Subject: Chamber hardening furnace for tool rooms

Hello,

We supply heat-treatment equipment to tool rooms and small hardening shops. We need a floor-standing electric chamber hardening furnace that one person can load from the front, and expect to sell 60 a year.

Our customers quench from 850 °C and temper from 200 °C in the same furnace. A charge can measure 500 wide, 650 deep and 500 mm high and weigh 130 kg. They also have trays 600 mm wide, loaded to 20 kg, and want to put in two, one above the other. The temperature across the charge should not differ by more than 20 K once it has settled. From cold and empty, 850 °C should take no more than two hours.

The usual bay is 1400 mm wide, 1300 mm deep and 2250 mm high. With the door shut, everything that sticks out must fit in it, except the mains cord. Supply is a 32 A five-pin socket, 400 V, three phases and neutral. Rooms reach 35 °C. The workshop hoist lifts 650 kg. Heavy charges should rest between 750 and 950 mm above the floor, and the door must open at least 120° or otherwise clear the mouth fully.

In a room at 20 °C, the outside of the door and side walls must stay below 70 °C, however long the furnace soaks. Opening the door must switch off whatever is live or driven inside, and live parts must be shielded from the operator's hands.

Our own shop, which welds and folds sheet steel, will build it. We can spend €5,000 on special tooling, and one man does all the lining, without a helper. The works cost should stay under €12,000.

Regards,
Purchasing

## Design

## What the bay, the socket and the charge demand

I design the hearth for 150 kg, which leaves a margin over the 130 kg charge, and each pair of tray rails for 250 N. The socket gives 32 A a phase, and a two-hour heat-up needs most of it. Tempering rules out plain radiant heating: at 500 °C radiation is only (773/1123)⁴ = 22% of what it is at 850 °C. The air has to be driven.

## Where fan, door and insulation can go

| Choice | Alternative | Why it loses |
|---|---|---|
| Fan in the roof | Fan in the rear wall | Motor and its cooling space stand 350 off the casing: 907 + 350 + 163 for the clamps in front = 1420 deep, over 1300 |
| Side-hinged door | Lifting door | To clear the mouth, its lower edge must rise from 692 to 1506, which takes its top edge from 1602 to 2416, over 2250 |
| Microporous layer next to the steel | Ordinary fibre board only | A 70 °C skin needs about 220 of board at 0.2 W/m K where 80 now stands. Both sides together add 280 to a width of 1230, over 1400 |
| Sawn standard bricks | Moulded fibre chamber | It needs a large mould, against €5,000 of tooling |

The control box hangs on the left wall, on the clamp side, so the hot open door does not stand between operator and controls. Under the casing the display would sit below 630.

## One air loop round a loose steel tunnel

A 300 impeller at 1400 rpm draws air up through the charge and throws it over an air box. The air passes down both side ducts, across the coils, and returns under the perforated floor. The box also shields hands from the coils.

The box is 610 wide inside and 765 long, in 2 mm stainless 310. At 850 °C it grows about 10 forward, 5 to each side and 11 upward. It therefore slides on three skids and is pinned near its rear, with 15 free in front. Its baffles clear the collar by 9 at the sides and 14 above. A rod welded to the box earths it, in case a broken coil touches it.

The floor plate is 3 thick, on bearers 112 apart. Under 130 kg on the charge's 500 x 650, the moment is 0.0039 x 112²/10 = 4.9 N mm per mm. With 14 of every 24 mm left between holes, that gives 4.9/(1.5 x 0.58) = 5.6 MPa. At 850 °C about 6 MPa makes 310 creep 1% in 10,000 hours, so that is too close.

## Twelve coils on one 32 A socket

Each coil has about 149 turns on a mean diameter of 23.6, or 11 m of 1.6 wire. Two in series make 16.5 ohms hot: 230 V drives 13.9 A and gives 3.2 kW. Six elements, a star of three on each wall, give 19.2 kW and 27.8 A a phase. With fan and controls the line carries 30 A.

Neither star is tied to the neutral, which a three-pole contactor would leave connected with the door open. If a coil breaks, the other two elements of its star share 400 V, so each gets 200 V and none is overloaded.

The coils lie on ceramic tubes. An element can be changed through the mouth once the air box is out and the element's sleeves are drawn out at the back.

## Keeping 850 °C away from skin and motor

A side wall is 50 brick, 40 fibre board and 40 microporous board. At about 0.25, 0.2 and 0.03 W/m K, some 460 W/m² passes, which puts the skin about 38 K above the room. The door has 50 of microporous board. Two 5 mm anchor rods cross it, and I estimate their nuts at 63 °C.

The motor is a standard IEC 80 flange motor, chosen for cost over a special hot-gas fan unit. A slip-on shaft, drilled hollow, carries the impeller, and a cooling wheel runs between roof and motor. Above 150 °C the fan runs on after its selector is turned off, unless the door is opened.

## A door that seals, and stops the fan

The door turns on 20 mm journals in bronze bushes and opens 151°. With a 70 kg door and 400 N on its handle, the moment is about 700 N m. Over 983 between the middles of the bushes that is 710 N, or 2.4 MPa on a 20 x 15 bush.

Two swinging clamps with M12 spindles squeeze the felt seal by 3. At the ball, 100 N x 40 mm gives 4 N m and roughly 1.5 kN of thrust. A cam pinned to the lower hinge pin works the door switch, which trips at 1.5°.

## What the welding shop makes, and what it buys

At 60 a year, laser-cut, folded and sawn parts need no dies. Flat sheets and straight saw cuts are used wherever possible.

| Pieces | Material | Process and what it asks |
|---|---|---|
| Stand, posts, top angles | S235 tube and angle | Sawn, welded |
| Casing, front frame, door pan, bridge | S235 sheet, 2 and 3 | Laser, fold; reliefs at corners |
| Control box | DC01 sheet | Laser, fold, weld |
| Switchgear plate | Galvanised DX51D | Laser; left unpainted |
| Air box, floor, inlet, impeller | Stainless 310 | Laser, fold, weld; cone spun on a simple former |
| Fan shaft | Stainless 310 | Turned, keyed, balanced |
| Chamber, collar and door bricks | Light firebrick | Sawn 1 under pitch for mortar |
| Two bricks that hold the air box's pins | Dense fireclay | Pressed with the pin's hole, fired |
| Backing | Ceramic fibre board, with microporous silica board next to the steel | Sawn, drilled |
| Pegs, sleeves | Ceramic C410 | Pressed or extruded, fired |
| Coils, lead-outs | FeCrAl | Wound, cut, threaded |
| Clamp spindles and pins | C45 | Turned, plated |

Motor, controller, limiter, switchgear, probes, bushes, eye bolts and felt are bought. The largest lining piece is 36 litres of board, about 13 kg, so one man can place it.

## From bare casing to first heat

1. Weld and paint stand and casing.
2. Set panels and boards, lay the bricks, then the collar and the felt beside it.
3. Lower the roof with its insulation and bridge, then the motor with its shaft.
4. Pass the elements in through the collar and fit their sleeves from behind.
5. Slide in the air box and pin it. Fit the impeller through the 316 hatch, then inlet and floor plate.
6. Hang the lined door; set hinge, cam and switch; fit the clamps.
7. Mount and wire the control box, test earthing and interlocks, and dry out slowly.

## Check against the brief

| Target | Verdict |
|---|---|
| Charge 500 x 650 x 500 | Met: 570 between tray rails, 764 deep, 572 high under the inlet pins |
| 130 kg | Not shown: 5.6 MPa in the floor plate is too near its creep limit, and 150 kg gives 6.5. A 4 mm plate would bring that down to 3.7, and must be drawn before release |
| One person loads from the front | Open for 130 kg, which needs a lift truck or table that isn't in the model. The buyer must be asked what his customers have |
| Two trays 600 wide, 20 kg each | Met: 604 between the rails' upright legs. 250 N a level gives 125 x 20/750 = 3.3 N mm per mm, at most 2.2 MPa in the rail and, shared between the wall above and below it, under 4 MPa there |
| 200 to 850 °C, 20 K spread | To be tested; estimate 10 K |
| Two hours to 850 °C | To be tested; estimate 90 minutes |
| 32 A socket | Met at 400 V: 30 A hot, about 31 A with cold coils. Wire scatters by some 5%, so elements under 15.5 ohms cold must be rejected |
| Bay 1400 x 1300 x 2250 | Met: about 1230 x 1160 x 2022, clamps and control box included |
| Room at 35 °C | To be tested; 43 m³/h through the control box removes about 70 W at 5 K rise |
| 650 kg hoist | Met on paper: 500 kg specified, and the lifting case allows 570. Two of the four eye bolts hold 680 kg when pulled straight up, so it needs a spreader frame, of 80 kg at most. Weigh the first furnace |
| Charge at 750 to 950 | Met: 847 |
| Door 120° | Met: 151° |
| Skin below 70 °C | To be tested; estimate 54 to 58 °C, door nuts 63 °C. Measure also over the eight bolts that tie the side bricks to the casing, and on the front frame's flanges. Each bolt leads about as much heat as a door rod, so I expect some 67 °C there; above 70 they must be made thinner |
| Off when the door opens | Met by the switch's setting: fan and heaters lose all three phases, and no neutral runs to either. Test on every furnace |
| Live parts shielded | Met: coils lie behind the earthed air box, terminals under a cover |
| 60 a year, one man lining | Weights met: no lining piece is over about 13 kg. Hours to be tested: one man has some 3½ working days for each furnace |
| €12,000, €5,000 tooling | Not costed: pieces, hours and the tools for pegs, sleeves, pin bricks and inlet cone must be priced before release. Standard motor, sawn bricks and die-free sheet work serve both |

Trade-offs I accept:

- The switch trips with the door's far edge about 24 off. If its contacts stick, they are forced open only at about 5.4°, some 85 off.
- The fan has no brake and coasts; a grille covers it.
- Collar, front frame and the door's lining run hot and need gloves. The frame's flanges are also the front 60 of the side walls, so the 50 between collar and front posts is microporous board; fibre board would pass nearly seven times the heat. The frame's window stands 10 clear of the collar's sides, with felt between, but above and below it is only 0.5 off. No furnace is released until the flanges measure below 70 °C, their ends included; if they don't, the window must be cut clear above and below too.
- When hot, the baffles keep only 3 to 4 of clearance.

Open points, not yet in the model that follows:

- Floor plate: must be 4 thick instead of 3, against creep.
- Stop button: missed, and no furnace is released without it. The red and yellow main switch on the control box cannot do that job: it faces left, where the bay leaves at most 170 beside the furnace. The box's front must get a stop button in series with the door switch, and releasing it must not restart fan or heat while their selectors are still on. That takes a relay that drops out with the button and picks up again only with both selectors off. Still to be worked out are the places of button and relay, their wiring, and how the fan's run-on may start again after a stop.

design.py (build123d, millimetres) builds the pieces and their assembly, and ends with product, the parts list, where each made piece names the folder of its shop programs. Its other words: bodies: what moves as one, the first standing still; joins: how the copies of a body hold; joints: a tree, each at 0 in the pose drawn; stops: copies that meet at the end of a range; followers: pushed along until they touch; order: each copy with the way it comes from, and how far; show: about six seconds of the product at work; pushed: stays until it is moved on; carries: the load of its use; yearly: how many are made in a year; spec: the ratings, loads, sizes and flows of such a product; drives: what moves each axis; tools: tool points with their payload; harnesses: wires and cables with their ends, holds and runs, cut to length; tolerances: datums, sizes and fits that matter, by piece. Part 1 of 7:

FILE: design.py
"""Forced-air chamber hardening furnace: 250 litres, 850 C, 20 kW."""

import math
from collections import defaultdict

from build123d import *


UP, DOWN, RIGHT, LEFT, BACK, FRONT = (0, 0, 1), (0, 0, -1), (1, 0, 0), (-1, 0, 0), (0, 1, 0), (0, -1, 0)
LOW, HIGH = (Align.CENTER, Align.CENTER, Align.MIN), (Align.CENTER, Align.CENTER, Align.MAX)
SIDES = (-1, 1)
CLEAR = {4: 4.5, 5: 5.5, 6: 6.6, 10: 11, 12: 13}  # clearance holes by thread
NUT = {4: (7, 3.2), 5: (8, 4.7), 6: (10, 5.2), 10: (16, 8.4), 16: (24, 14.8)}  # ISO 4032: across flats, height
WASHER = {5: (10, 5.3, 1), 6: (12, 6.4, 1.6), 10: (20, 10.5, 2), 16: (30, 17, 3)}  # ISO 7089: diameter, bore, thickness
LARGE_WASHER, SPRING_WASHER = (30, 10.5, 2.5), (11, 5.3, 1.2)  # ISO 7093 M10; DIN 6796 M5, pressed flat
CORNER_GAP = 0.2  # between the flanges of a folded box
BREAK = 0.5  # chamfer on turned ends
CUT_CORNER = 2  # radius of a laser-cut corner
RELIEF = {6: (4.4, 2), 16: (13, 4)}  # DIN 76 thread reliefs: diameter, width

# Casing; the front frame's face is y = 0
BODY_W, BODY_D, BODY_H = 1000, 910, 1040
BODY_Z0 = 630
BODY_Z1, BODY_ZM = BODY_Z0 + BODY_H, BODY_Z0 + BODY_H / 2
FRAME_T, FRAME_D = 3, 60
ANGLE = 40  # top angles and rear posts
SHEET = 2
SHEET_Y0 = 10  # front edge of the side sheets, inside the frame's flange
IN_X, IN_Y = BODY_W / 2 - FRAME_T - SHEET, BODY_D - FRAME_T - SHEET  # inner faces of the sheets
IN_Z0, IN_Z1 = BODY_Z0 + FRAME_T, BODY_Z1 - FRAME_T
FRONT_POST_W, FRONT_POST_D, FRONT_POST_BEVEL = 30, 40, 5  # tubes in the frame's corners, behind clamps and hinges
FRONT_POST_L = IN_Z1 - IN_Z0 - FRONT_POST_D * math.tan(math.radians(FRONT_POST_BEVEL)) - 1  # on its axis, with 1 of play
EYE_X, EYE_YS = 478, (22, 875)
EYE_BOSS_D, EYE_BOSS_H = 30, 12
EYE_TURNS = (70, 0, -20, 0)  # where each ring stops when its collar seats
ROOF_W, ROOF_Y0, ROOF_Y1 = 980, 45, 900
ROOF_NOTCH, ROOF_NOTCH_R = (35, 48), 10  # round the rear eyes
ROOF_SCREW_YS = (100, 250, 570, 810)
ROOF_Z = BODY_Z1 + SHEET

# Stand
LEG, LEG_WALL = 80, 2
LEG_X, LEG_YS = 440, (50, 850)
FOOT_T = 5
TUBE, TUBE_WALL = 40, 2
RAIL_X, RAIL_Z = 455, 122
RAIL_L = LEG_YS[1] - LEG_YS[0] - LEG
RUNNER_W, RUNNER_WALL, RUNNER_X = 60, 3, 350  # open tubes under the casing, from front to rear
BEARER_L, BEARER_YS = 2 * RUNNER_X - RUNNER_W, (310, 590)
RUNNER_Z = BODY_Z0 - TUBE / 2
BEARER_HOLE_AT = 20  # from the left end; the door switch's cable passes there, out of a fork's way

# Collar round the mouth
COLLAR_W, COLLAR_H, COLLAR_B, COLLAR_D = 830, 864, 76, 114
COLLAR_PROUD = 8
COLLAR_PLAY = 0.5  # above and below, to the front frame's window
FRAME_GAP = 10  # beside the collar, to the same window; felt fills it, to keep the frame's flanges cool
COLLAR_Z0, COLLAR_Z1 = BODY_ZM - COLLAR_H / 2, BODY_ZM + COLLAR_H / 2
SILL_Z = COLLAR_Z0 + COLLAR_B
JAMB_COURSES = 8
JAMB_H = (COLLAR_H - 2 * COLLAR_B) / JAMB_COURSES
ARRIS = 1  # rubbed edges of the facing bricks
CEMENT = 0.2  # play of a ceramic piece in its drilled brick

# Lining: light firebricks 9 x 4.5 x 2 inches, on fibre board, on microporous panels. Lengths and heights are the laying pitch.
MORTAR = 1  # each brick is sawn so much under its pitch; the mortar in the joints is left out
BRICK_L, BRICK_H, BRICK_T = 228, 114, 50
CLOSER_L = COLLAR_W - 3 * BRICK_L
LINTEL_L = (COLLAR_W - MORTAR) / 2  # halves of lintel and sill
BACKING, SIDE_BACKING = 65, IN_X - COLLAR_W / 2  # behind floor and back wall, and behind the side walls
MICRO_T, DOOR_MICRO_T, ROOF_MICRO_T = 40, 50, 30
BOARD = BACKING - MICRO_T
SIDE_BOARD, SIDE_BOARD_L = SIDE_BACKING - MICRO_T, (IN_Y - FRAME_T - FRONT_POST_D) / 2
BOARD_Z1 = BODY_Z1 - 10  # the boards end under the screws in the top angles
BOARD_BEVEL = 4  # clears the inside of a fold
COURSES, FLOOR_ROWS, FOOTINGS = 7, 6, 5
ROOM_X = COLLAR_W / 2 - BRICK_T
ROOM_Y0 = COLLAR_D - COLLAR_PROUD
ROOM_Y1 = ROOM_Y0 + FLOOR_ROWS * BRICK_H
ROOM_Z0 = IN_Z0 + BACKING + BRICK_T
ROOM_Z1 = ROOM_Z0 + COURSES * BRICK_H
LINING_L = ROOM_Y1 + BRICK_T - ROOM_Y0
LINING_YM = ROOM_Y0 + LINING_L / 2
COURSE_ZS = [ROOM_Z0 + MORTAR / 2 + (k + 0.5) * BRICK_H for k in range(COURSES)]
SIDE_BOARD_YS = [IN_Y - k * SIDE_BOARD_L for k in (1.5, 0.5)]
TIE_D, TIE_L, TIE_HOLE, TIE_BOARD_HOLE = 6, 130, 10, 20  # bolts that tie the side walls to the casing; the holes let the wall grow, and are stuffed with fibre
TIE_AT = (26, -34)  # from the middle of its brick, between two coils
TIED_BRICKS = {3: (1, 2), 6: (0, 2)}  # by course, counted from the front
ROOF_SEAL_T, ROOF_SEAL_GAP = 6, 4  # fibre felt on walls and lintel, squeezed by the roof; it takes up the brickwork's scatter and growth
CEILING_Z = ROOM_Z1 + ROOF_SEAL_GAP
ROOF_BOARD = (BODY_Z1 - CEILING_Z) / 2
UPPER_ROOF_BOARD = ROOF_BOARD - ROOF_MICRO_T
ROOF_BOARD_W, ROOF_BOARD_L, ROOF_BOARD_YM = COLLAR_W - 2, LINING_L - ROOF_SEAL_GAP, LINING_YM + ROOF_SEAL_GAP / 2
STUDS = [(x, y) for x in (-300, -125, 125, 300) for y in (190, 450, 710)]
STUD_W, STUD_T, STUD_NECK, STUD_TIP = 10, 3, 5, 4
STUD_PLAY, STUD_HOLE = 0.4, STUD_W + 1  # in steel, and in board and brick
LOCK_WASHER_D, LOCK_WASHER_BORE = 40, 6.4  # the bore turns on the stud's neck
LINTEL_STUD_XS, LINTEL_STUD_Y = [side * (COLLAR_W - LINTEL_L) / 2 for side in SIDES], 35  # each half of the lintel hangs from the front frame
LINTEL_POCKET = (LOCK_WASHER_D + 2, 8)  # in its underside, for the washer
LINTEL_SEAT_Z = COLLAR_Z1 - COLLAR_B + LINTEL_POCKET[1]
PIER_XS = (-200, 0, 200)  # three low walls from the sill to the back, flush with the sill: the air box slides on them
PIER_YS = [ROOM_Y0 + (k + 0.5) * BRICK_L for k in range(3)]
PIN_BRICK_W = 76  # the two pier bricks that take the air box's pins are dense fireclay, 25 MPa or more

# Heating: six elements of two coils each, on ceramic tubes in the side ducts
COIL_X = COLLAR_W / 2 - CLOSER_L / 2
COIL_WIRE, COIL_BORE, COIL_L, COIL_TURNS = 1.6, 22, 530, 149
COIL_MEAN_R, COIL_R = (COIL_BORE + COIL_WIRE) / 2, COIL_BORE / 2 + COIL_WIRE
COIL_LEGS = (25, 16)  # straight ends: the front one laps the link, the rear one passes through the lead-out
COIL_YM = (ROOM_Y0 + ROOM_Y1) / 2
COIL_Y0, COIL_Y1 = COIL_YM - COIL_L / 2, COIL_YM + COIL_L / 2
SUPPORT_D, SUPPORT_BORE, SUPPORT_L = 20, 14, 670
PEG_D, PEG_HEAD, PEG_SHANK, PEG_SEAT, PEG_LIP = 16, 26, 48, 22, 5
PEG_OFF = BRICK_L / 4  # from the brick's middle
SUPPORT_RISE = (PEG_D + SUPPORT_D) / 2  # above the middle of the course
COIL_RISE = SUPPORT_RISE - (COIL_BORE - SUPPORT_D) / 2
LEAD_D, LEAD_THREAD, LEAD_OFF = 5, 25, 17  # LEAD_OFF: above the coil's axis
LEAD_EYE, LEAD_EYE_AT = 1.8, 4  # cross hole for the coil's end
LEAD_RISE = COIL_RISE + LEAD_OFF
LEG_SLANT = math.degrees(math.acos(COIL_MEAN_R / LEAD_OFF))  # of the tangent from the coil to the lead-out
LINK_LAP = 18
LINK_L = BRICK_H + LINK_LAP
SLEEVE_HOLE, SLEEVE_BORE, SLEEVE_L, SLEEVE_PROUD = 16, 5.5, 140, 5
SLEEVE_PORT, PROBE_SLEEVE_BORE = 24, 11  # room for the brickwork's scatter, in the rear sheet and round a probe
SLEEVE_SLOT = (2.5, 4)  # across its hot end: width, depth
SLEEVE_D = SLEEVE_HOLE - CEMENT
SLEEVE_Y0 = ROOM_Y1 - SLEEVE_PROUD
SLEEVE_Y1 = SLEEVE_Y0 + SLEEVE_L
LEAD_Y0, LEAD_Y1 = COIL_Y1 - COIL_WIRE / 2 - LEAD_EYE_AT, SLEEVE_Y1 + 20
LEAD_PIN_D, LEAD_PIN_L, LEAD_PIN_HOLE = 2, 14, 2.1  # the first nut draws this cross pin into the slot, which takes the spanner's torque
LEAD_PIN_Y = SLEEVE_Y0 + SLEEVE_SLOT[1] - LEAD_PIN_D / 2
LUG_GAP = 2  # room for two ring lugs
LUG_Y = SLEEVE_Y1 + WASHER[LEAD_D][2] + NUT[LEAD_D][1]  # on the first nut, whose washer closes the sleeve's bore
SPRING_WASHER_Y = LUG_Y + LUG_GAP
TERMINAL_NUT_YS = (LUG_Y - NUT[LEAD_D][1], SPRING_WASHER_Y + SPRING_WASHER[2])
ELEMENT_SWING, ELEMENT_LIFT = 2.2, 40  # with its sleeves out, an element swings inward by this angle, rising at this slope, and leaves through the collar
PROBE_X, PROBE_Z = 295, 775  # at the foot of the ducts, in the air that has passed all coils and goes to the charge
PROBE_D, PROBE_L, PROBE_THREAD, PROBE_PITCH, PROBE_UP = 6, 300, 13.157, 1.337, 45  # G1/4
PROBE_BOSS_D, PROBE_BOSS_H = 25, 12
REAR_Y = IN_Y + SHEET  # outer face of the rear sheet
GUARD_W, GUARD_H, GUARD_D, GUARD_T = 860, 900, 80, 1  # terminal cover
GUARD_POSTS = (500, 800)
GUARD_POST_D, GUARD_POST_THREAD, GUARD_POST_CORE = 16, 10, (4.2, 13)  # depth of the M5 thread, and its core hole
SPIGOT_D, SPIGOT_L, SPIGOT_HOLE = 7.8, 1.5, 8  # locates a post in the rear sheet for welding
VENT_L, VENT_W, VENT_PITCH, GUARD_VENTS = 50, 5, 15, 25
ENTRY_Z, ENTRY_H, ENTRY_D = 775, 110, 60  # gland plate of the terminal room
ENTRY_Y = REAR_Y + 32
ENTRY_GLANDS = {"heater": (25, 805), "control probe": (12, 735), "limiter probe": (12, 762)}  # thread, height
REAR_RAIL_L, REAR_RAIL_Z = 110, 950  # carries the elements' terminals
LOOM_X, LOOM_DROP = 285, 50  # ties of the element wires, each below its lead-out

# Air-guide box
BOX_W, BOX_T = 610, 2
BOX_GAP, BOX_PLAY, BOX_RISE = 5, 9, 14  # left free behind it, beside and above its baffles; at 850 C it grows 1.3, 5 and 10.6 into these gaps, and 10.4 forward
BOX_Y0, BOX_Y1 = 20, ROOM_Y1 - BOX_GAP
BOX_L, BOX_YM = BOX_Y1 - BOX_Y0, (BOX_Y0 + BOX_Y1) / 2
BOX_Z0, BOX_Z1 = 822, 1440  # the mouth
BOX_LAP = 20
BOX_FOOT_Z = SILL_Z + BOX_T  # on its skids
SKID_W, SKID_NOSE = 40, 16
RIB_H, RIB_FOOT, RIB_YS = 22, 20, (240, 604, BOX_Y1)  # angles across the roof, against its creep
RIM_W, RIM_Z1, RIM_T = COLLAR_W - 2 * (COLLAR_B + BOX_PLAY), 1487, 3
BAFFLE_Y = 96  # baffles inside the collar keep the fan's air from the door, and fingers from fan and coils
BAFFLE_X = RIM_W / 2
BAFFLE_W, BAFFLE_Z0, BAFFLE_Z1 = BAFFLE_X - BOX_W / 2 - BOX_T, BOX_Z1 + BOX_T - BOX_LAP, COLLAR_Z1 - COLLAR_B - BOX_RISE
SHELF_ZS, SHELF_ANGLE, SHELF_L, SHELF_CORNER = (1032, 1222), 20, 750, 8
HEARTH_Z, HEARTH_T = 844, 3  # underside and sheet of the floor plate
HEARTH_EDGE, HEARTH_EDGE_T = 25, 1.5  # its upstands are welded on, so that it is flat right up to them
HEARTH_W, HEARTH_L = BOX_W - 6, BOX_L - 1
HEARTH_HOLE, HEARTH_PITCH, HEARTH_HOLES = 10, 24, (24, 36)
HEARTH_ROW_PITCH = HEARTH_PITCH * math.sin(math.radians(60))
HEARTH_FLANGE, HEARTH_BEARERS, HEARTH_SPAN = 25, 7, 112
HEARTH_BEARER_YS = [88 + k * HEARTH_SPAN for k in range(HEARTH_BEARERS)]
SKID_Y1 = HEARTH_BEARER_YS[-1] + 1.5 * BOX_T  # its nose is turned up behind the last bearer
BOX_FOOT, PORT_H, PORT_R = 30, 45, 8  # air ports of a side, and the feet between them
BOX_PIN_D, BOX_PIN_HOLE, BOX_PIN_OFF = 16, 17, 24  # through the middle skid, so far behind the middle of a pin brick
BOX_PIN_SLOT = 37  # along the skid, at the front pin
SKID_COLLAR = (25, BOX_PIN_HOLE, 10)  # bears on the rear pin, which drags the loaded box with up to 960 N: 6 MPa here and in the brick
BOX_PIN_L, BOX_PIN_YS = HEARTH_Z - ROOM_Z0 - 1, [y + BOX_PIN_OFF for y in PIER_YS[::2]]
EARTH_ROD_Z = (BOX_FOOT_Z + HEARTH_Z) / 2  # welded into the last bearer, right behind the rear pin, where the box does not grow sideways
EARTH_ROD_D, EARTH_ROD_SEAT, EARTH_ROD_HOLE = 6, 6.1, 16  # and its holes in the bearer and through the back wall
EARTH_ROD_Y0 = HEARTH_BEARER_YS[-1] - 5
EARTH_ROD_NUT_YS = (LUG_Y - NUT[EARTH_ROD_D][1], LUG_Y + LUG_GAP)
INLET_W, INLET_L, INLET_LIP = BOX_W - 4, 340, 12
INLET_Z = BOX_Z1 - INLET_LIP  # underside of the inlet plate, whose lips bear on the roof
INLET_D, INLET_MOUTH_D, INLET_FLANGE_D = 200, 290, 314  # throat, mouth and flange of the inlet cone
HATCH_D = 316  # in the roof; the impeller comes out through it
INLET_CONE_H, INLET_CONE_R, INLET_NECK_D, INLET_NECK_H = 48, 4, INLET_D + 4, 20  # its neck enters the impeller's shroud
INLET_SHIFT = 2  # behind the fan's axis when cold, and as far before it when hot
INLET_PINS, INLET_PIN_D, INLET_PIN_L, INLET_PIN_SEAT = (360, 280), 10, 26, 10.1  # welded into the roof; the plate hangs on split pins, as threads would seize
INLET_PIN_EYE, INLET_PIN_EYE_AT = 3.2, 5
SPLIT_PIN_Z = INLET_Z - WASHER[INLET_PIN_D][2] - INLET_PIN_EYE / 2
GRILLE_SLOT, GRILLE_BAR, GRILLE_SLOTS = 8, 3, 25  # keeps fingers and charge from the impeller

# Fan and its bridge
FAN_Y = 410
INLET_Y = FAN_Y + INLET_SHIFT
BRIDGE_L, BRIDGE_W, BRIDGE_Z1 = 970, 250, 1780
BRIDGE_FLANGE = 22
BRIDGE_BEAM_H, BRIDGE_BEAM_L = BRIDGE_Z1 - SHEET - ROOF_Z, BRIDGE_L - 4 * SHEET
BRIDGE_SLOT = 6  # air gap under the ends of the covers
BRIDGE_JOINT, BRIDGE_HOLE, BRIDGE_VENTS = 1, 144, 12  # between the covers, round the motor's neck, slots in a row
BRIDGE_SCREW_XS, BRIDGE_SCREW_Y = (140, 440), 111
MOTOR_Z = 1755  # the flange's seat
IMPELLER_Z1 = 1536
MOTOR_TURN = -45  # the terminal box looks to the right rear
MOTOR_PLATE_L, MOTOR_PLATE_T = 220, 12
MOTOR_STUD, MOTOR_STUD_L, MOTOR_STUD_UP = 10, 34, 22  # a bolt of this length would not pass the motor's end shield
SHAFT_D, SHAFT_HEAD_D, SHAFT_HEAD_L, SHAFT_GAP = 30, 40, 55, 4
SHAFT_BORE_L, SHAFT_KEYWAY_L = 44, 33
HEAT_BREAK = (18, 185)  # the shaft is drilled hollow, to lead less heat to the motor
SHAFT_L = MOTOR_Z - SHAFT_GAP - IMPELLER_Z1  # to the impeller's shoulder
SHAFT_FILLET, SHAFT_CHAMFER = 3, 1.5
SEAT_SLIP, HEAD_SLIP = 0.02, 0.04  # off the seats of impeller (g7) and cooling wheel (f7)
CHIP_ROOM = (25, 4)  # groove at the end of the blind keyway
SET_SCREW_L, SET_SCREW_DROP = 10, 16  # set screw and cross pin, below the shaft's upper end
SEAT_D, SEAT_L, SHAFT_THREAD, SHAFT_THREAD_L = 20, 38, 16, 27
KEY_W, KEY_L, KEY_IN_SHAFT, KEY_IN_HUB = 6, 28, 3.5, 2.8  # DIN 6885
IMPELLER_D, IMPELLER_H, IMPELLER_T, IMPELLER_EYE, BLADES = 300, 60, 3, 110, 8
SHROUD_BORE, BLADE_NOTCH, BLADE_NOTCH_R = 222, 20, 4  # room for the inlet cone, which comes 13 further in when hot
HUB_D, HUB_L, HUB_SPIGOT = 50, 40, 40
WHEEL_D, WHEEL_H, WHEEL_HUB, WHEEL_T, WHEEL_VANES = 120, 24, 56, 4, 6  # cooling wheel
WHEEL_VANE_R, WHEEL_FILLET, WHEEL_SCREW_Z = WHEEL_D / 2 - 1, 5, 14
SHAFT_HOLE = SHAFT_D + 8  # in plug and retainer
PLUG_DS = (70, 90)  # in the lower and the upper roof board
PLUG_PLAY = 0.5
PACKING_D, PACKING_BORE, PACKING_H = 50, SHAFT_D + 0.5, 10
PACKING_POCKET = (PACKING_D + 6, PACKING_H - SHEET + 0.3)  # the ring floats in it and centres itself on the shaft
RETAINER_D, RETAINER_T, RETAINER_SCREWS = 124, 3, 108
CLINCH_POCKET = (10, 6)  # room in the board for the clinch nuts under the roof sheet

# Door; its sizes are given as it stands when shut
DOOR_OPEN, DOOR_MOST = 83.5, 151.5
HINGE_X, HINGE_Y = 457.5, -45
DOOR_W, DOOR_H, DOOR_D, DOOR_ZM = 890, 910, 82, 1147
DOOR_Y1 = -30  # the rim's face
DOOR_Y0 = DOOR_Y1 - DOOR_D
DOOR_IN = DOOR_Y0 + SHEET
BORDER_W, BORDER_H = 826, 858
FIELD_W, FIELD_COURSES, FIELD_PROUD = 660, 6, 10
FIELD_H, FIELD_Y = FIELD_COURSES * BRICK_H, FIELD_PROUD - COLLAR_PROUD
BORDER_X, BORDER_Z = (BORDER_W - FIELD_W) / 2, (BORDER_H - FIELD_H) / 2  # breadth at the sides, and above and below
SEAL_W, SEAL_T, SEAL_EDGE = 80, 13, 4  # felt tape on the border
SEAL_SQUEEZE = 3  # against the collar, with the clamps tight
SHORT_SEAL_L = 235  # each side has two lengths, the short one below
SIDE_SEAL_L = BORDER_H - 2 * SEAL_W - SHORT_SEAL_L
BORDER_D = SEAL_SQUEEZE - SEAL_T - COLLAR_PROUD - DOOR_IN
SEAL_BLOCK_D = BORDER_D - DOOR_MICRO_T
STILE_W, STILE_L, HINGE_STILE_T, KEEPER_STILE_T = 70, DOOR_H - 5 * SHEET, 5, 8  # flat bars in the pan's sides
STILE_Y, PLUG_WELD = DOOR_Y1 - FRAME_T - STILE_W / 2, 12  # they are plug-welded to it behind pins, keepers and handle
STRIP_X, STRIP_Z = (DOOR_W - BORDER_W) / 2 - SHEET, (DOOR_H - BORDER_H) / 2 - SHEET  # room under the rim, for stiles and fibre
STRIP_D = DOOR_D - SHEET - FRAME_T
END_BRICK_L = FIELD_W - BRICK_L - CLOSER_L - BRICK_H
ANCHOR_W, ANCHOR_H, ANCHOR_T, ANCHOR_Z = 52, 86, 3, 132  # ANCHOR_Z: above and below the middle
ANCHOR_ROD_D, ANCHOR_ROD_L, ANCHOR_THREAD = 5, FIELD_Y - DOOR_Y0 + 5, 12  # thin, to lead under 3 W to its nut
ANCHOR_HOLE = (FIELD_W / 2 - END_BRICK_L - BRICK_L / 2, ANCHOR_Z - 1.5 * BRICK_H)  # from the middle of its brick
HANDLE_D, HANDLE_L, HANDLE_OUT, HANDLE_R, HANDLE_Y = 10, 284, 58, 15, -62
HINGE_PIN_D, JOURNAL_D, JOURNAL_PLAY, HINGE_PIN_LAP, HINGE_PIN_CHAMFER = 25, 20, 0.1, 110, 1
HINGE_T, HINGE_NOSE = 12, 20  # plates, and their radius round the pin
LOWER_HINGE_Z, LOWER_HINGE_X0 = 672, 365
HINGE_BLOCK = (70, 25, 20)
UPPER_HINGE_Z, UPPER_HINGE_X0 = BODY_Z1 - HINGE_T, HINGE_X + HINGE_NOSE - HINGE_BLOCK[0]
HINGE_BOLT, HINGE_BOLT_PITCH, HINGE_BOLT_Y = 10, 40, -15
HINGE_BOLT_XS = [UPPER_HINGE_X0 + (HINGE_BLOCK[0] + side * HINGE_BOLT_PITCH) / 2 for side in SIDES]
HINGE_BOLTS = [(x, HINGE_BOLT_Y) for x in HINGE_BOLT_XS]
HINGE_SET = 2  # the upper plate shifts so far each way, to set the door parallel to the collar
HINGE_BOLT_HOLE = HINGE_BOLT + 2 * HINGE_SET
HINGE_END_PLAY, HINGE_SHIM = 1, (28, JOURNAL_D, 2)  # the shim is picked, from none to 4 thick, for the scatter of the welds
CAM_R, CAM_ARC, CAM_TIP_R, CAM_LOBE_H = 42, 155, 1, 8  # its dwell holds the switch open over the door's whole swing
CAM_HUB_R, CAM_H = 18, 20
CAM_PIN_AT = (CAM_LOBE_H + CAM_H) / 2
CAM_TURN = -24.5  # its flank holds the plunger 0.9 in with the door clamped and 1.6 with it pushed to, and trips the switch at 1.5 degrees
CAM_Z = LOWER_HINGE_Z - 2.5 - CAM_H
SWITCH_PUSH = 5  # with the door open; it trips at 2 and is forced open at 4
SWITCH_OFF = 22  # the plunger aims so far behind the pin: the flank lifts it 0.7 a degree, and flank and dwell both press under 30 degrees
SWITCH_Y = HINGE_Y + SWITCH_OFF
SWITCH_SET = 3  # the switch's carrier slides so far each way, to set the trip point
CARRIER_L, CARRIER_W, CARRIER_T = 50, 52, 6
CARRIER_X, CARRIER_Y, CARRIER_Z = 389, -32, LOWER_HINGE_Z - CARRIER_T
CARRIER_SCREWS = [(side * 12, -16) for side in SIDES]
APRON_W, APRON_H = 40, 36  # hangs from the lower hinge plate, before the switch
BUSH_T = 3  # flange of a hinge bush
LOWER_PIN_Z, UPPER_PIN_Z = LOWER_HINGE_Z + HINGE_T + BUSH_T, UPPER_HINGE_Z - BUSH_T - HINGE_END_PLAY - HINGE_SHIM[2]  # shoulders, at the flanges of the bushes
LOWER_PIN = (DOOR_ZM - DOOR_H / 2 + HINGE_PIN_LAP - LOWER_PIN_Z, LOWER_PIN_Z - CAM_Z + 1)  # lengths of shank and journal
UPPER_PIN = (UPPER_PIN_Z - DOOR_ZM - DOOR_H / 2 + HINGE_PIN_LAP, BODY_Z1 - UPPER_PIN_Z + 1)

# Clamps: a bail swings over the keeper, and its spindle presses the door home
CLAMP_X, CLAMP_Y, CLAMP_ZS = -467, -14, [DOOR_ZM - side * 355 for side in SIDES]
CLAMP_BLOCK_W, CLAMP_BLOCK_H = 22, 24
STRAP_W, STRAP_T, STRAP_LAND, BAIL_GAP = 20, 6, 3, 25  # STRAP_LAND: left on the nut for the weld
BAIL_NUT = (54, 68)  # from the pivot; it swings over the keeper with the door still 20 from home
BAIL_RANGES = ((-8, 175), (-8, 161.5))  # from the frame to the collar
CLAMP_PIN_D, CLAMP_PIN_PLAY, CLAMP_PIN_GROOVE, CLAMP_GROOVE_W = 10, 0.2, 7, 1
CLAMP_PIN_HEAD, CLAMP_PIN_GRIP = (14, 2), BAIL_GAP + 2 * STRAP_T + 0.4
CLAMP_PIN_L = CLAMP_PIN_GRIP + 3
SPINDLE_D, SPINDLE_PITCH, SPINDLE_HEAD_D, SPINDLE_CHAMFER, SPINDLE_CROWN = 12, 1.75, 20, 1.5, 4
KEEPER_L, KEEPER_B, KEEPER_T, KEEPER_BEVEL = 47, 20, 15, 8
SPINDLE_BACK, SPINDLE_TIGHT = 9, 4  # turns back until its tip is inside the nut, and on until the seal is squeezed
SPINDLE_TIP = CLAMP_Y - DOOR_Y1 + KEEPER_T + SPINDLE_TIGHT * SPINDLE_PITCH
SPINDLE_L, SPINDLE_THREAD_L, SPINDLE_HEAD_L = 75, 66, 40
DOOR_AJAR = 1  # degrees: as far as a hand pushes the door against the seal
SPINDLE_FREE = SPINDLE_TIGHT - math.radians(DOOR_AJAR) * (HINGE_X - CLAMP_X) / SPINDLE_PITCH  # turns at which it meets the keeper there
SPINDLE_TURNS = (SPINDLE_TIP - CLAMP_BLOCK_W / 2) / SPINDLE_PITCH  # until, with no door between, it meets the block
SPINDLE_OUT = (BAIL_NUT[1] - SPINDLE_TIP) / SPINDLE_PITCH  # turns back until it leaves the nut
TOMMY_AT = SPINDLE_L + SPINDLE_HEAD_L - 10  # from the tip
TOMMY_D, TOMMY_UP, TOMMY_DOWN = 8, 14, 30
TOMMY_HEAD, TOMMY_CROWN, TOMMY_THREAD_L, TOMMY_LEAD_IN = (12, 8), 4, 10, 1
TOMMY_SEAT, TOMMY_SHANK = TOMMY_D + 0.03, TOMMY_D - 0.2  # pressed into the spindle, and free below it

# Control box on the left wall
CAB_X0, CAB_X1 = -696, -510
CAB_Y0, CAB_Y1 = 540, BODY_D
CAB_Z0, CAB_Z1 = 1182, 1672
CAB_W, CAB_L, CAB_H = CAB_X1 - CAB_X0, CAB_Y1 - CAB_Y0, CAB_Z1 - CAB_Z0
CAB_XM, CAB_YM, CAB_ZM = (CAB_X0 + CAB_X1) / 2, (CAB_Y0 + CAB_Y1) / 2, (CAB_Z0 + CAB_Z1) / 2
SHIELD_T, SHIELD_INSET = 1, 5  # bright sheet on the box's back, against the radiation of the casing
BOSS_D, BOSS_H = 16, -CAB_X1 - SHIELD_T - IN_X - SHEET
CAB_BOLTS, PANEL_BOLTS = (260, 380), (290, 430)
PANEL_L, PANEL_H = 320, 460  # mounting plate
PANEL_X = CAB_X1 - 2 * SHEET - BOSS_H  # its face
LID_D, LID_T, LID_GAP, LID_INSET = 18.5, 1.5, 3.5, 3
GASKET_T, GASKET_B = 5, 12  # soft EPDM sponge, 30 kPa, on the box's frame; the door's bare edge sinks 1.5 into it with about 80 N
LID_MOST = 209
LID_X = CAB_X0 - LID_GAP - LID_D
LID_AXIS, LID_HINGE_PITCH = (CAB_X0 - LID_GAP / 2, CAB_Y1 + 6), 340
LOCK_Y, LOCK_D, LOCK_GRIP = CAB_Y0 + 47, 22, 26
LOCK_HOLE, LOCK_FLATS = 22.5, 20.2  # cut-out of a quarter-turn lock
CATCH = (22, 40)
LIMITER_Z, LIMITER_CUT = 1581, (92, 45)
SELECTOR_XS, SELECTOR_Z, SELECTOR_HOLE = (-632, -601), 1442, 22.5
SELECTOR_NOTCH = (3.2, 12.9)  # width, and reach from the hole's middle
LEGEND_W, LEGEND_UP, LEGEND_T = 30, 44, 1
CONTROLLER_W, CONTROLLER_H, CONTROLLER_D = 102, 196, 30
CONTROLLER_X, CONTROLLER_Z = -599, 1295
CONTROLLER_CUT, CONTROLLER_SCREWS, CONTROLLER_PLUG = (64, 24), 150, 14
DISPLAY, KEYPAD, SWITCH_FIELD, ROCKER = (0, 75, 76, 20), (0, 7, 86, 82), (0, -63, 86, 46), (29, -63, 19, 25)  # on its face: x, y, width, height
WELL_W, WELL_D = 110, 32  # in the door; the main switch's handle lies flush in it
FILTER_X, FILTER_ZS = -596, (1325, 1585)  # filter fan and outlet in the rear wall: 43 m3/h keep the switchgear 5 K above the room
FLOOR_GLANDS = {"supply": (32, -606, 660), "heater": (25, -580, 770), "control probe": (12, -575, 850), "limiter probe": (12, -575, 880), "door switch": (20, -575, 815)}  # thread, x, y
MOTOR_GLAND = (-548, 1208)  # x and z in the rear wall
DIN_W, DIN_H, DIN_L, DIN_END = 35, 7.5, 200, 10  # EN 60715 rails, screwed near each end
DIN_YM, DIN_ZS = 750, (1570, 1430, 1300)  # breakers, contactors, terminals
DIN_SCREWS = DIN_L - 2 * DIN_END
ISOLATOR_Y, ISOLATOR_Z = DIN_YM, DIN_ZS[0]  # the main switch is in the middle of the top rail, and is worked through the door
DUCT_W, DUCT_D, DUCT_L, DUCT_WALL = 25, 40, 200, 1.5
DUCT_Y, DUCT_Z, DUCT_SCREWS = 632, 1430, 60
DUCT_SLOT, DUCT_PITCH, DUCT_EXITS = 4, 10, 140  # a finger is broken out where a branch leaves
PANEL_THREADS = [
    *[(DIN_YM + side * DIN_SCREWS / 2 - CAB_YM, z - CAB_ZM) for side in SIDES for z in DIN_ZS],
    *[(DUCT_Y - CAB_YM, DUCT_Z + side * DUCT_SCREWS / 2 - CAB_ZM) for side in SIDES],
]
GLAND = {12: (15, 22, 8, 4), 20: (25, 27, 8, 8), 25: (30, 31, 9, 14), 32: (36, 35, 10, 16)}  # by thread: across flats, height, thread length, cable
LOCKNUT_H, GLAND_PLAY = 5, 0.5
TIE_MOUNT, TIE_MOUNT_H = 19, 4.5
WIRE_LEVEL = 0.55  # wires enter a device at this share of its shoulders' depth
JUMPER_SOCKET = (5, 2, 12)  # a terminal's socket for a plug-in bridge
AUX_LEVEL, AUX_PITCH = 8, 7  # its coil and auxiliary terminals lie behind them
DEVICES = {  # on the rails: width, height, depth, height of the front, depth of the shoulders, poles
    "Main switch body": (36, 68, 56, 45, 44, 3),
    "Heater breaker": (53.4, 85, 68, 45, 44, 3),
    "Control breaker": (17.8, 85, 68, 45, 44, 1),
    "Motor breaker": (45, 90, 76, 45, 50, 3),
    "Safety contactor": (45, 85, 97, 51, 68, 3),
    "Heater contactor": (45, 85, 97, 51, 68, 3),
    "Fan contactor": (45, 58, 73, 35, 51, 3),
    **dict.fromkeys(("Power terminal", "Neutral terminal", "Earth terminal"), (10.2, 47.7, 42, 33, 31.5, 1)),
    **dict.fromkeys(("Small terminal", "Small earth terminal"), (6.2, 47.7, 42, 33, 31.5, 1)),
    "Ceramic terminal": (11.5, 47.7, 42, 33, 31.5, 1),
    **dict.fromkeys(("End stop", "Steel end stop"), (9.5, 45, 30, 30, 25, 0)),
}
ISOLATOR_W, _, ISOLATOR_DEPTH = DEVICES["Main switch body"][:3]

# Bought units, at their catalogue sizes
IEC_MOTOR_P = 200  # flange diameter
IEC_MOTOR_LA = 11  # flange thickness
IEC_MOTOR_BOLTS = 165  # bolt circle M, four holes at 45 degrees
IEC_MOTOR_HOLE = 12  # bolt holes
IEC_MOTOR_N = 130  # spigot diameter j6
IEC_MOTOR_T = 3.5  # spigot height
IEC_MOTOR_NECK = 137  # diameter behind the flange
IEC_MOTOR_D = 19  # shaft diameter
IEC_MOTOR_E = 40  # shaft length from the flange's face
IEC_MOTOR_F = 6  # key width
IEC_MOTOR_GA = 21.5  # shaft's underside to the key's top
IEC_MOTOR_KEY = 30  # key length
IEC_MOTOR_TAP = 6  # centre thread in the shaft's end
IEC_MOTOR_AC = 156  # housing diameter over the fins
IEC_MOTOR_LB = 237  # length behind the flange's face
IEC_MOTOR_AD = 124  # axis to the top of the terminal box
IEC_MOTOR_BOX, IEC_MOTOR_BOX_L, IEC_MOTOR_BOX_Z = 98, 80, -90  # terminal box: width, length, middle
MOTOR_SEAT = IEC_MOTOR_N + 0.12  # the spigot slides in
IEC_MOTOR_FLOOR, IEC_MOTOR_WALL, IEC_MOTOR_LID = 80, 3, 4  # of the terminal box: floor from the axis, walls, lid
IEC_MOTOR_RIM = IEC_MOTOR_AD - IEC_MOTOR_LID
IEC_MOTOR_SCREWS, IEC_MOTOR_SCREW_DEPTH = (86, 68), 12  # the lid's M4 screws
IEC_MOTOR_GLAND, IEC_MOTOR_ENTRY, IEC_MOTOR_ENTRY_L = 20, (IEC_MOTOR_BOX / 2, 97, IEC_MOTOR_BOX_Z), 9  # cable entry M20 x 1.5
IEC_MOTOR_BOARD, IEC_MOTOR_BOARD_X = (34, 60, 14), -24  # terminal board
IEC_MOTOR_STUD, IEC_MOTOR_STUD_L, IEC_MOTOR_PITCH = 4, 9, 15  # its studs
IEC_MOTOR_STUDS = [(IEC_MOTOR_PITCH / 2, (k - 1.5) * IEC_MOTOR_PITCH) for k in range(4)]
IEC_MOTOR_PLATE, IEC_MOTOR_PLATE_Z, IEC_MOTOR_PLATE_TURN = (44, 80), -128, 240  # pad of the rating plate, its middle and its way from the entry's side
IEC_MOTOR_LUG = 14  # lugs of the end shield's bolts
IEC_MOTOR_CANOPY = 30  # over the cowl of a motor that stands shaft down

EYE_BOLT_D = 12  # thread, major diameter
EYE_BOLT_PITCH = 1.75  # thread pitch
EYE_BOLT_L = 20.5  # thread length below the collar
EYE_BOLT_COLLAR = 30  # collar diameter
EYE_BOLT_E = 10  # collar height
EYE_BOLT_OUTER = 54  # ring, outer diameter
EYE_BOLT_INNER = 30  # ring, inner diameter
EYE_BOLT_H = 53  # from the seat to the ring's top

BUSH_BORE = 20  # shaft diameter
BUSH_OD = 26  # outside diameter
BUSH_L = 15  # length in all, flange included
BUSH_FLANGE = 32  # flange diameter
BUSH_CH = 0.6  # chamfers

BALL_KNOB_D = 25  # ball diameter
BALL_KNOB_H = 22.5  # height over the flat
BALL_KNOB_M = 6  # thread diameter
BALL_KNOB_DEPTH = 11  # usable thread depth, at least

LIMIT_SWITCH_W = 31  # width
LIMIT_SWITCH_DEEP = 30  # depth
LIMIT_SWITCH_BELOW = 55  # body below the holes
LIMIT_SWITCH_ABOVE = 12  # body and head above the holes
LIMIT_SWITCH_HX = 20  # holes apart
LIMIT_SWITCH_HOLE = 4.3  # screw hole
LIMIT_SWITCH_AXIS = 12.5  # plunger's axis from the back
LIMIT_SWITCH_FREE = 31  # plunger's end from the holes, free
LIMIT_SWITCH_TRAVEL = 6  # whole travel
LIMIT_SWITCH_PIN = 8  # plunger diameter
LIMIT_SWITCH_ROLL = 11  # roller diameter
SWITCH_X = HINGE_X - math.sqrt((CAM_R + LIMIT_SWITCH_ROLL / 2) ** 2 - SWITCH_OFF**2) + LIMIT_SWITCH_ROLL / 2 - LIMIT_SWITCH_FREE + SWITCH_PUSH
LIMIT_SWITCH_GLAND = 20  # cable entry thread, x 1.5
LIMIT_SWITCH_ENTRY_L = 9  # its length
LIMIT_SWITCH_COVER, LIMIT_SWITCH_COVER_Y = (28, 43, 2), -28  # cover of the terminal room, and its middle
LIMIT_SWITCH_ROOM = (25, 28, 25)  # behind the entry; the terminals are at its far end
LIMIT_SWITCH_SCREW_Y, LIMIT_SWITCH_SCREW_DEPTH = -12, 14  # the cover's M4 screw

LIMITER_W = 96  # width of the front
LIMITER_H = 48  # height of the front
LIMITER_FRONT = 8  # how far the front stands over the panel
LIMITER_BODY_W = 91.4  # width of the body
LIMITER_BODY_H = 44.4  # height of the body
LIMITER_DEPTH = 80  # body behind the panel's front, without the terminals
LIMITER_COLUMNS = 82  # column to column of terminals
LIMITER_ROWS = 6  # screw terminals in a column, of two
LIMITER_PITCH = 6.2  # terminal to terminal

SELECTOR_REACH = 14  # handle's length from the axis to its pointer end
SELECTOR_BEZEL = 30  # bezel diameter
SELECTOR_RIM = 9  # bezel height above the panel
SELECTOR_FACE = 23  # diameter of the turning part in the bezel
SELECTOR_TALL = 25  # highest point above the panel
SELECTOR_DRAWN = 45
SELECTOR_PANEL = SHEET + LEGEND_T  # panel thickness that the nut is drawn for
SELECTOR_DEPTH = 45  # depth behind the panel's front, without wires

ISOLATOR_A = 64  # front plate, square
ISOLATOR_PLATE = 6  # front plate thickness
ISOLATOR_E = 48  # fixing holes apart, both ways
ISOLATOR_SCREW = 4  # fixing screw
ISOLATOR_SCREW_L = 12  # fixing screw's length, for panels up to 3 mm
ISOLATOR_CENTRE = 22.5  # panel hole for the coupling
ISOLATOR_STEM = 10  # the knob's journal in the plate
ISOLATOR_FORK_D, ISOLATOR_FORK_L, ISOLATOR_FORK_SLOT = 18, 25, (6.3, 15)  # door coupling behind the panel; it lets the shaft go as the door opens
ISOLATOR_SHAFT, ISOLATOR_SHAFT_L = 6, 86  # square shaft, from the switch's front
ISOLATOR_HUB_D, ISOLATOR_HUB_L = 14, 12  # its driver in the switch
ISOLATOR_GRIP = 62  # knob's grip length
ISOLATOR_EYE, ISOLATOR_EYE_AT = 6, (-25, 15)  # for a padlock, through the grip's tail and a lug on the plate, at 0 only
ISOLATOR_KNOB_D = 38  # knob's disc
ISOLATOR_KNOB_H = 26  # knob height above the plate
ISOLATOR_ANGLES = [0, 90]  # knob angles of the positions, clockwise from the top

FILTER_W = 148.5  # grille, width and height
FILTER_CUT = 124  # square cut-out
FILTER_FRONT = 16  # height over the wall
FILTER_BACK, FILTER_FAN_BACK = 18, 75  # depth behind the wall's outer face, without and with the fan
FILTER_FAN_D = 115  # fan diameter
FILTER_LOUVRES, FILTER_PITCH = 8, 12  # count and pitch
FILTER_BARB, FILTER_BARB_L, FILTER_BARB_W = 0.6, 8, 20  # catches behind the wall

SPLIT_PIN_D = 2.8  # ISO 1234, 3.2: diameter over both legs
SPLIT_PIN_L = 20  # from the eye's foot to the end of the short leg
SPLIT_PIN_C = 5.6  # width of the eye
SPLIT_PIN_B = 6.4  # height of the eye
SPLIT_PIN_A = 3.2  # the long leg beyond the short one
SPLIT_PIN_OPEN = 60  # angle by which each leg is bent
SPLIT_PIN_GRIP, SPLIT_PIN_HOME = 8, 3.9  # straight between eye and bends; the eye's foot from the inlet pin's axis, driven home

P_CLIP_D = 8  # diameter of the cable, pipe or hose that it holds
P_CLIP_W = 12  # width of the steel band
P_CLIP_T = 0.8  # thickness of the band
P_CLIP_LINER = 1.5  # thickness of the rubber under the band
P_CLIP_BEND = 1.5  # inner radius of the upper leg's bend
P_CLIP_HOLE = 5.3  # screw hole
P_CLIP_HX = 12.5  # from the bundle's axis to the screw
P_CLIP_END = 18.5  # from the bundle's axis to the legs' end
P_CLIP_RUN = 4.7  # straight rubber on the lower leg
P_CLIP_ARC = 281  # how far the rubber goes round the loop
P_CLIP_WIDE = 14.4  # width over the rubber

GROMMET_HOLE = 16  # hole in the panel
GROMMET_T = 2  # panel thickness
GROMMET_BORE = 12  # bore, for the cable
GROMMET_OD = 21  # flange diameter
GROMMET_F = 2  # flange thickness, each side

CEE_SHROUD_D, CEE_SHROUD_BORE, CEE_SHROUD_L = 63.4, 55.5, 46  # IEC 60309-2, 32 A, 3P+N+E, 6 h
CEE_PIN_CIRCLE, CEE_PIN_D, CEE_EARTH_D, CEE_PIN_L = 30.3, 6, 8, 45
CEE_GRIP_D, CEE_GRIP_L, CEE_NECK_D = 76, 30, 50
CEE_BODY_L, CEE_NUT_D, CEE_L = 105, 42, 135  # behind the shroud

SPRING_PIN_D = 5  # ISO 8752: diameter of the drilled hole
SPRING_PIN_L = 40  # length
SPRING_PIN_WALL = 1  # wall thickness
SPRING_PIN_CHAMFER = 1  # length of the tapered ends
SPRING_PIN_SLOT = 0.6  # slot width, fitted

WELD_NUT = {5: (10, 4)}  # DIN 929, by thread: across flats, height
WELD_NUT_HOLE = {5: 7}  # in the sheet
WELD_NUT_PILOT = (0.1, 0.8)  # play in that hole, height
CLINCH_NUT = {4: 7.9, 5: 8.7}  # by thread: diameter
CLINCH_HOLE = {4: 5.4, 5: 6.4}  # in the sheet

WELD_STUD_M = 5  # thread, major diameter
WELD_STUD_PITCH = 0.8  # thread pitch
WELD_STUD_L = 12  # length from the sheet, flange included
WELD_STUD_FLANGE = 6.5  # flange diameter
WELD_STUD_H = 1  # flange thickness, 0.7 to 1.4


# ---- Shapes that several pieces share


def at(x, y, z, up=UP, along=None):
    """A place: the piece's z points up, its x along."""
    return Location(Plane((x, y, z), x_dir=along or (BACK if up[0] else RIGHT), z_dir=up))


def corners(size):
    return [(u * size[0] / 2, v * size[1] / 2) for u in SIDES for v in SIDES]


def channel(width, depth, t):
    """Section of a sheet with two edges folded up, inner radius t."""
    with BuildSketch() as section:
        with Locations((0, depth)):
            RectangleRounded(width, 2 * depth, 2 * t)
            RectangleRounded(width - 2 * t, 2 * (depth - t), t, mode=Mode.SUBTRACT)
            Rectangle(width, depth, align=(Align.CENTER, Align.MIN), mode=Mode.SUBTRACT)
    return section.sketch


def angle_section(leg, t):
    """Section of an equal angle with its heel at the origin and its legs along +x and +y."""
    with BuildSketch() as section:
        Rectangle(leg, t, align=Align.MIN)
        Rectangle(t, leg, align=Align.MIN)
    return section.sketch


def tray(length, width, depth, t):
    """A sheet with four edges folded up, and reliefs in the corners."""
    relief = 2.5 * t
    with BuildPart() as pan:
        extrude(Plane.XZ * channel(length, depth, t), amount=width / 2 - relief, both=True)
        extrude(Plane.YZ * channel(width, depth, t), amount=length / 2 - relief, both=True)
        with Locations((0, 0, relief)):
            with GridLocations(length - t, 0, 2, 1):
                Box(t, width - 2 * (t + CORNER_GAP), depth - relief, align=LOW)
            with GridLocations(0, width - t, 1, 2):
                Box(length - 2 * (t + CORNER_GAP), t, depth - relief, align=LOW)
    return pan.part


def plate(length, width, t, holes=()):
    """A flat plate, board or brick on z = 0, with through holes (x, y, diameter)."""
    with BuildPart() as flat:
        Box(length, width, t, align=LOW)
        for x, y, d in holes:
            with Locations((x, y, t)):
                Hole(d / 2)
    return flat.part


def facing(length, width, t, holes=()):
    """A brick or block whose upper face shows, with rubbed edges."""
    with BuildPart() as block:
        add(plate(length, width, t, holes))
        chamfer(block.faces().sort_by(Axis.Z)[-1].outer_wire().edges(), ARRIS)
    return block.part


def laid(length, holes=(), shape=plate):
    """A brick that takes up this length of a course."""
    return shape(length - MORTAR, BRICK_H - MORTAR, BRICK_T, holes)


def bevelled(length, width, t):
    """A board along x whose lower edge at -y lies in a fold of the casing."""
    with BuildPart() as board:
        Box(length, width, t, align=LOW)
        chamfer(board.edges().filter_by(Axis.X).group_by(Axis.Z)[0].sort_by(Axis.Y)[0], BOARD_BEVEL)
    return board.part


def ring(d, bore, length):
    with BuildPart() as round_part:
        Cylinder(d / 2, length, align=LOW)
        if bore:
            Hole(bore / 2)
    return round_part.part


def boss(d, thread, length, depth=None):
    """A tapped boss that is welded on at z = 0."""
    with BuildPart() as round_part:
        Cylinder(d / 2, length, align=LOW)
        chamfer(round_part.edges().sort_by(Axis.Z)[-1], BREAK)
        with Locations((0, 0, length)):
            Hole(thread / 2, depth)
    return round_part.part


def rod(d, length, align=LOW):
    with BuildPart() as round_part:
        Cylinder(d / 2, length, align=align)
        chamfer(round_part.edges().filter_by(GeomType.CIRCLE), BREAK)
    return round_part.part


def box_tube(width, height, wall, length):
    with BuildPart() as tube:
        with BuildSketch():
            RectangleRounded(width, height, 2 * wall)
            RectangleRounded(width - 2 * wall, height - 2 * wall, wall, mode=Mode.SUBTRACT)
        extrude(amount=length)
    return tube.part


# ---- Stand


def make_leg():
    return box_tube(LEG, LEG, LEG_WALL, BODY_Z0 - FOOT_T)


def make_foot_plate():
    with BuildPart() as foot:
        with BuildSketch():
            RectangleRounded(LEG, LEG, 2 * LEG_WALL)
        extrude(amount=FOOT_T)
        Hole(CLEAR[12] / 2)  # vents and drains the leg
    return foot.part


def make_stand_rail():
    return box_tube(TUBE, TUBE, TUBE_WALL, RAIL_L)


def make_base_runner():
    return box_tube(RUNNER_W, TUBE, RUNNER_WALL, BODY_D)


def make_stand_bearer():
    with BuildPart() as bearer:
        add(box_tube(TUBE, TUBE, TUBE_WALL, BEARER_L))
        with Locations(at(0, 0, BEARER_HOLE_AT, RIGHT)):
            Hole(GROMMET_HOLE / 2)
    return bearer.part


# ---- Casing


def make_base_plate():
    return plate(BODY_W, BODY_D - FRAME_D, FRAME_T)

def make_front_frame():
    with BuildPart() as frame:
        add(tray(BODY_W, BODY_H, FRAME_D, FRAME_T))
        Box(COLLAR_W + 2 * FRAME_GAP, COLLAR_H + 2 * COLLAR_PLAY, FRAME_T, align=LOW, mode=Mode.SUBTRACT)
        with Locations(*[at(side * EYE_X, BODY_H / 2, EYE_YS[0], BACK) for side in SIDES]):
            Hole(CLEAR[12] / 2, FRAME_T)
        with Locations(*[at(x, BODY_H / 2, LINTEL_STUD_Y, BACK) for x in LINTEL_STUD_XS]):
            Box(STUD_W + STUD_PLAY, STUD_T + STUD_PLAY, FRAME_T, align=HIGH, mode=Mode.SUBTRACT)
    return frame.part


def make_front_post():
    """Its slanted ends clear the frame's folds, and are welded to the flanges."""
    with BuildPart() as post:
        with Locations((0, 0, -BODY_H / 2)):
            add(box_tube(FRONT_POST_W, FRONT_POST_D, TUBE_WALL, BODY_H))
        for side, keep in zip(SIDES, (Keep.TOP, Keep.BOTTOM)):
            split(bisect_by=Plane(Pos(0, 0, side * FRONT_POST_L / 2) * Rot(side * FRONT_POST_BEVEL, 0, 0)), keep=keep)
    return post.part


def make_side_sheet():
    return plate(REAR_Y - SHEET_Y0, IN_Z1 - IN_Z0, SHEET)


def make_rear_sheet():
    leads = [(side * COIL_X, z + LEAD_RISE - BODY_ZM, SLEEVE_PORT) for side in SIDES for z in COURSE_ZS[:-1]]
    probes = [(side * PROBE_X, PROBE_Z - BODY_ZM, PROBE_D + 2) for side in SIDES]
    posts = [(u, v, SPIGOT_HOLE) for u, v in corners(GUARD_POSTS)]
    return plate(2 * IN_X, IN_Z1 - IN_Z0, SHEET, [*leads, *probes, *posts, (0, EARTH_ROD_Z - BODY_ZM, EARTH_ROD_HOLE)])


def make_left_top_angle():
    """Along x from the mitred rear corner; its upper face is z = 0, and z points down."""
    with BuildPart() as bar:
        extrude(Plane.YZ * angle_section(ANGLE, FRAME_T), amount=BODY_D - FRAME_D, dir=LEFT)
        split(bisect_by=Plane((0, 0, 0), z_dir=(-1, -1, 0)))
        with Locations(*[(y - BODY_D, BODY_W / 2 - EYE_X) for y in ROOF_SCREW_YS]):
            Hole(WELD_NUT_HOLE[5] / 2)
        with Locations((EYE_YS[1] - BODY_D, BODY_W / 2 - EYE_X)):
            Hole(CLEAR[12] / 2)
    return bar.part


def make_right_top_angle():
    with BuildPart() as bar:
        mirror(make_left_top_angle(), about=Plane.YZ)
    return bar.part


def make_rear_top_angle():
    with BuildPart() as bar:
        extrude(Plane.YZ * angle_section(ANGLE, FRAME_T), amount=BODY_W / 2, both=True)
        for side in SIDES:
            split(bisect_by=Plane((side * BODY_W / 2, 0, 0), z_dir=(-side, -1, 0)))
    return bar.part


def make_rear_post():
    with BuildPart() as post:
        extrude(angle_section(ANGLE, FRAME_T), amount=BODY_Z1 - ANGLE - IN_Z0)
    return post.part


def make_eye_boss():
    return boss(EYE_BOSS_D, EYE_BOLT_D, EYE_BOSS_H)  # M12


def make_mounting_boss():
    return boss(BOSS_D, 6, BOSS_H)  # M6


def make_probe_boss():
    return boss(PROBE_BOSS_D, PROBE_THREAD, PROBE_BOSS_H)  # G1/4


def make_cover_post():
    with BuildPart() as post:
        add(boss(GUARD_POST_D, 5, GUARD_D - GUARD_T, GUARD_POST_THREAD))  # M5
        with Locations((0, 0, GUARD_D - GUARD_T)):
            Hole(GUARD_POST_CORE[0] / 2, GUARD_POST_CORE[1])
        Cylinder(SPIGOT_D / 2, SPIGOT_L, align=HIGH)
        chamfer(post.edges().sort_by(Axis.Z)[0], BREAK)
    return post.part


def make_gland_plate():
    return plate(ENTRY_D, ENTRY_H, FRAME_T, [(ENTRY_Y - REAR_Y - ENTRY_D / 2, z - ENTRY_Z, d + GLAND_PLAY) for d, z in ENTRY_GLANDS.values()])


def make_terminal_cover():
    with BuildPart() as cover:
        add(tray(GUARD_W, GUARD_H, GUARD_D, GUARD_T))
        with Locations((-GUARD_W / 2, ENTRY_Z - BODY_ZM, GUARD_D)):
            Box(4 * GUARD_T, ENTRY_H + 4, ENTRY_D + 2, align=HIGH, mode=Mode.SUBTRACT)  # goes over the gland plate
        with BuildSketch():
            with GridLocations(VENT_PITCH, GUARD_POSTS[1], GUARD_VENTS, 2):
                SlotOverall(VENT_L, VENT_W, rotation=90)
        extrude(amount=GUARD_T, mode=Mode.SUBTRACT)
        with GridLocations(*GUARD_POSTS, 2, 2):
            Hole(CLEAR[6] / 2)
    return cover.part
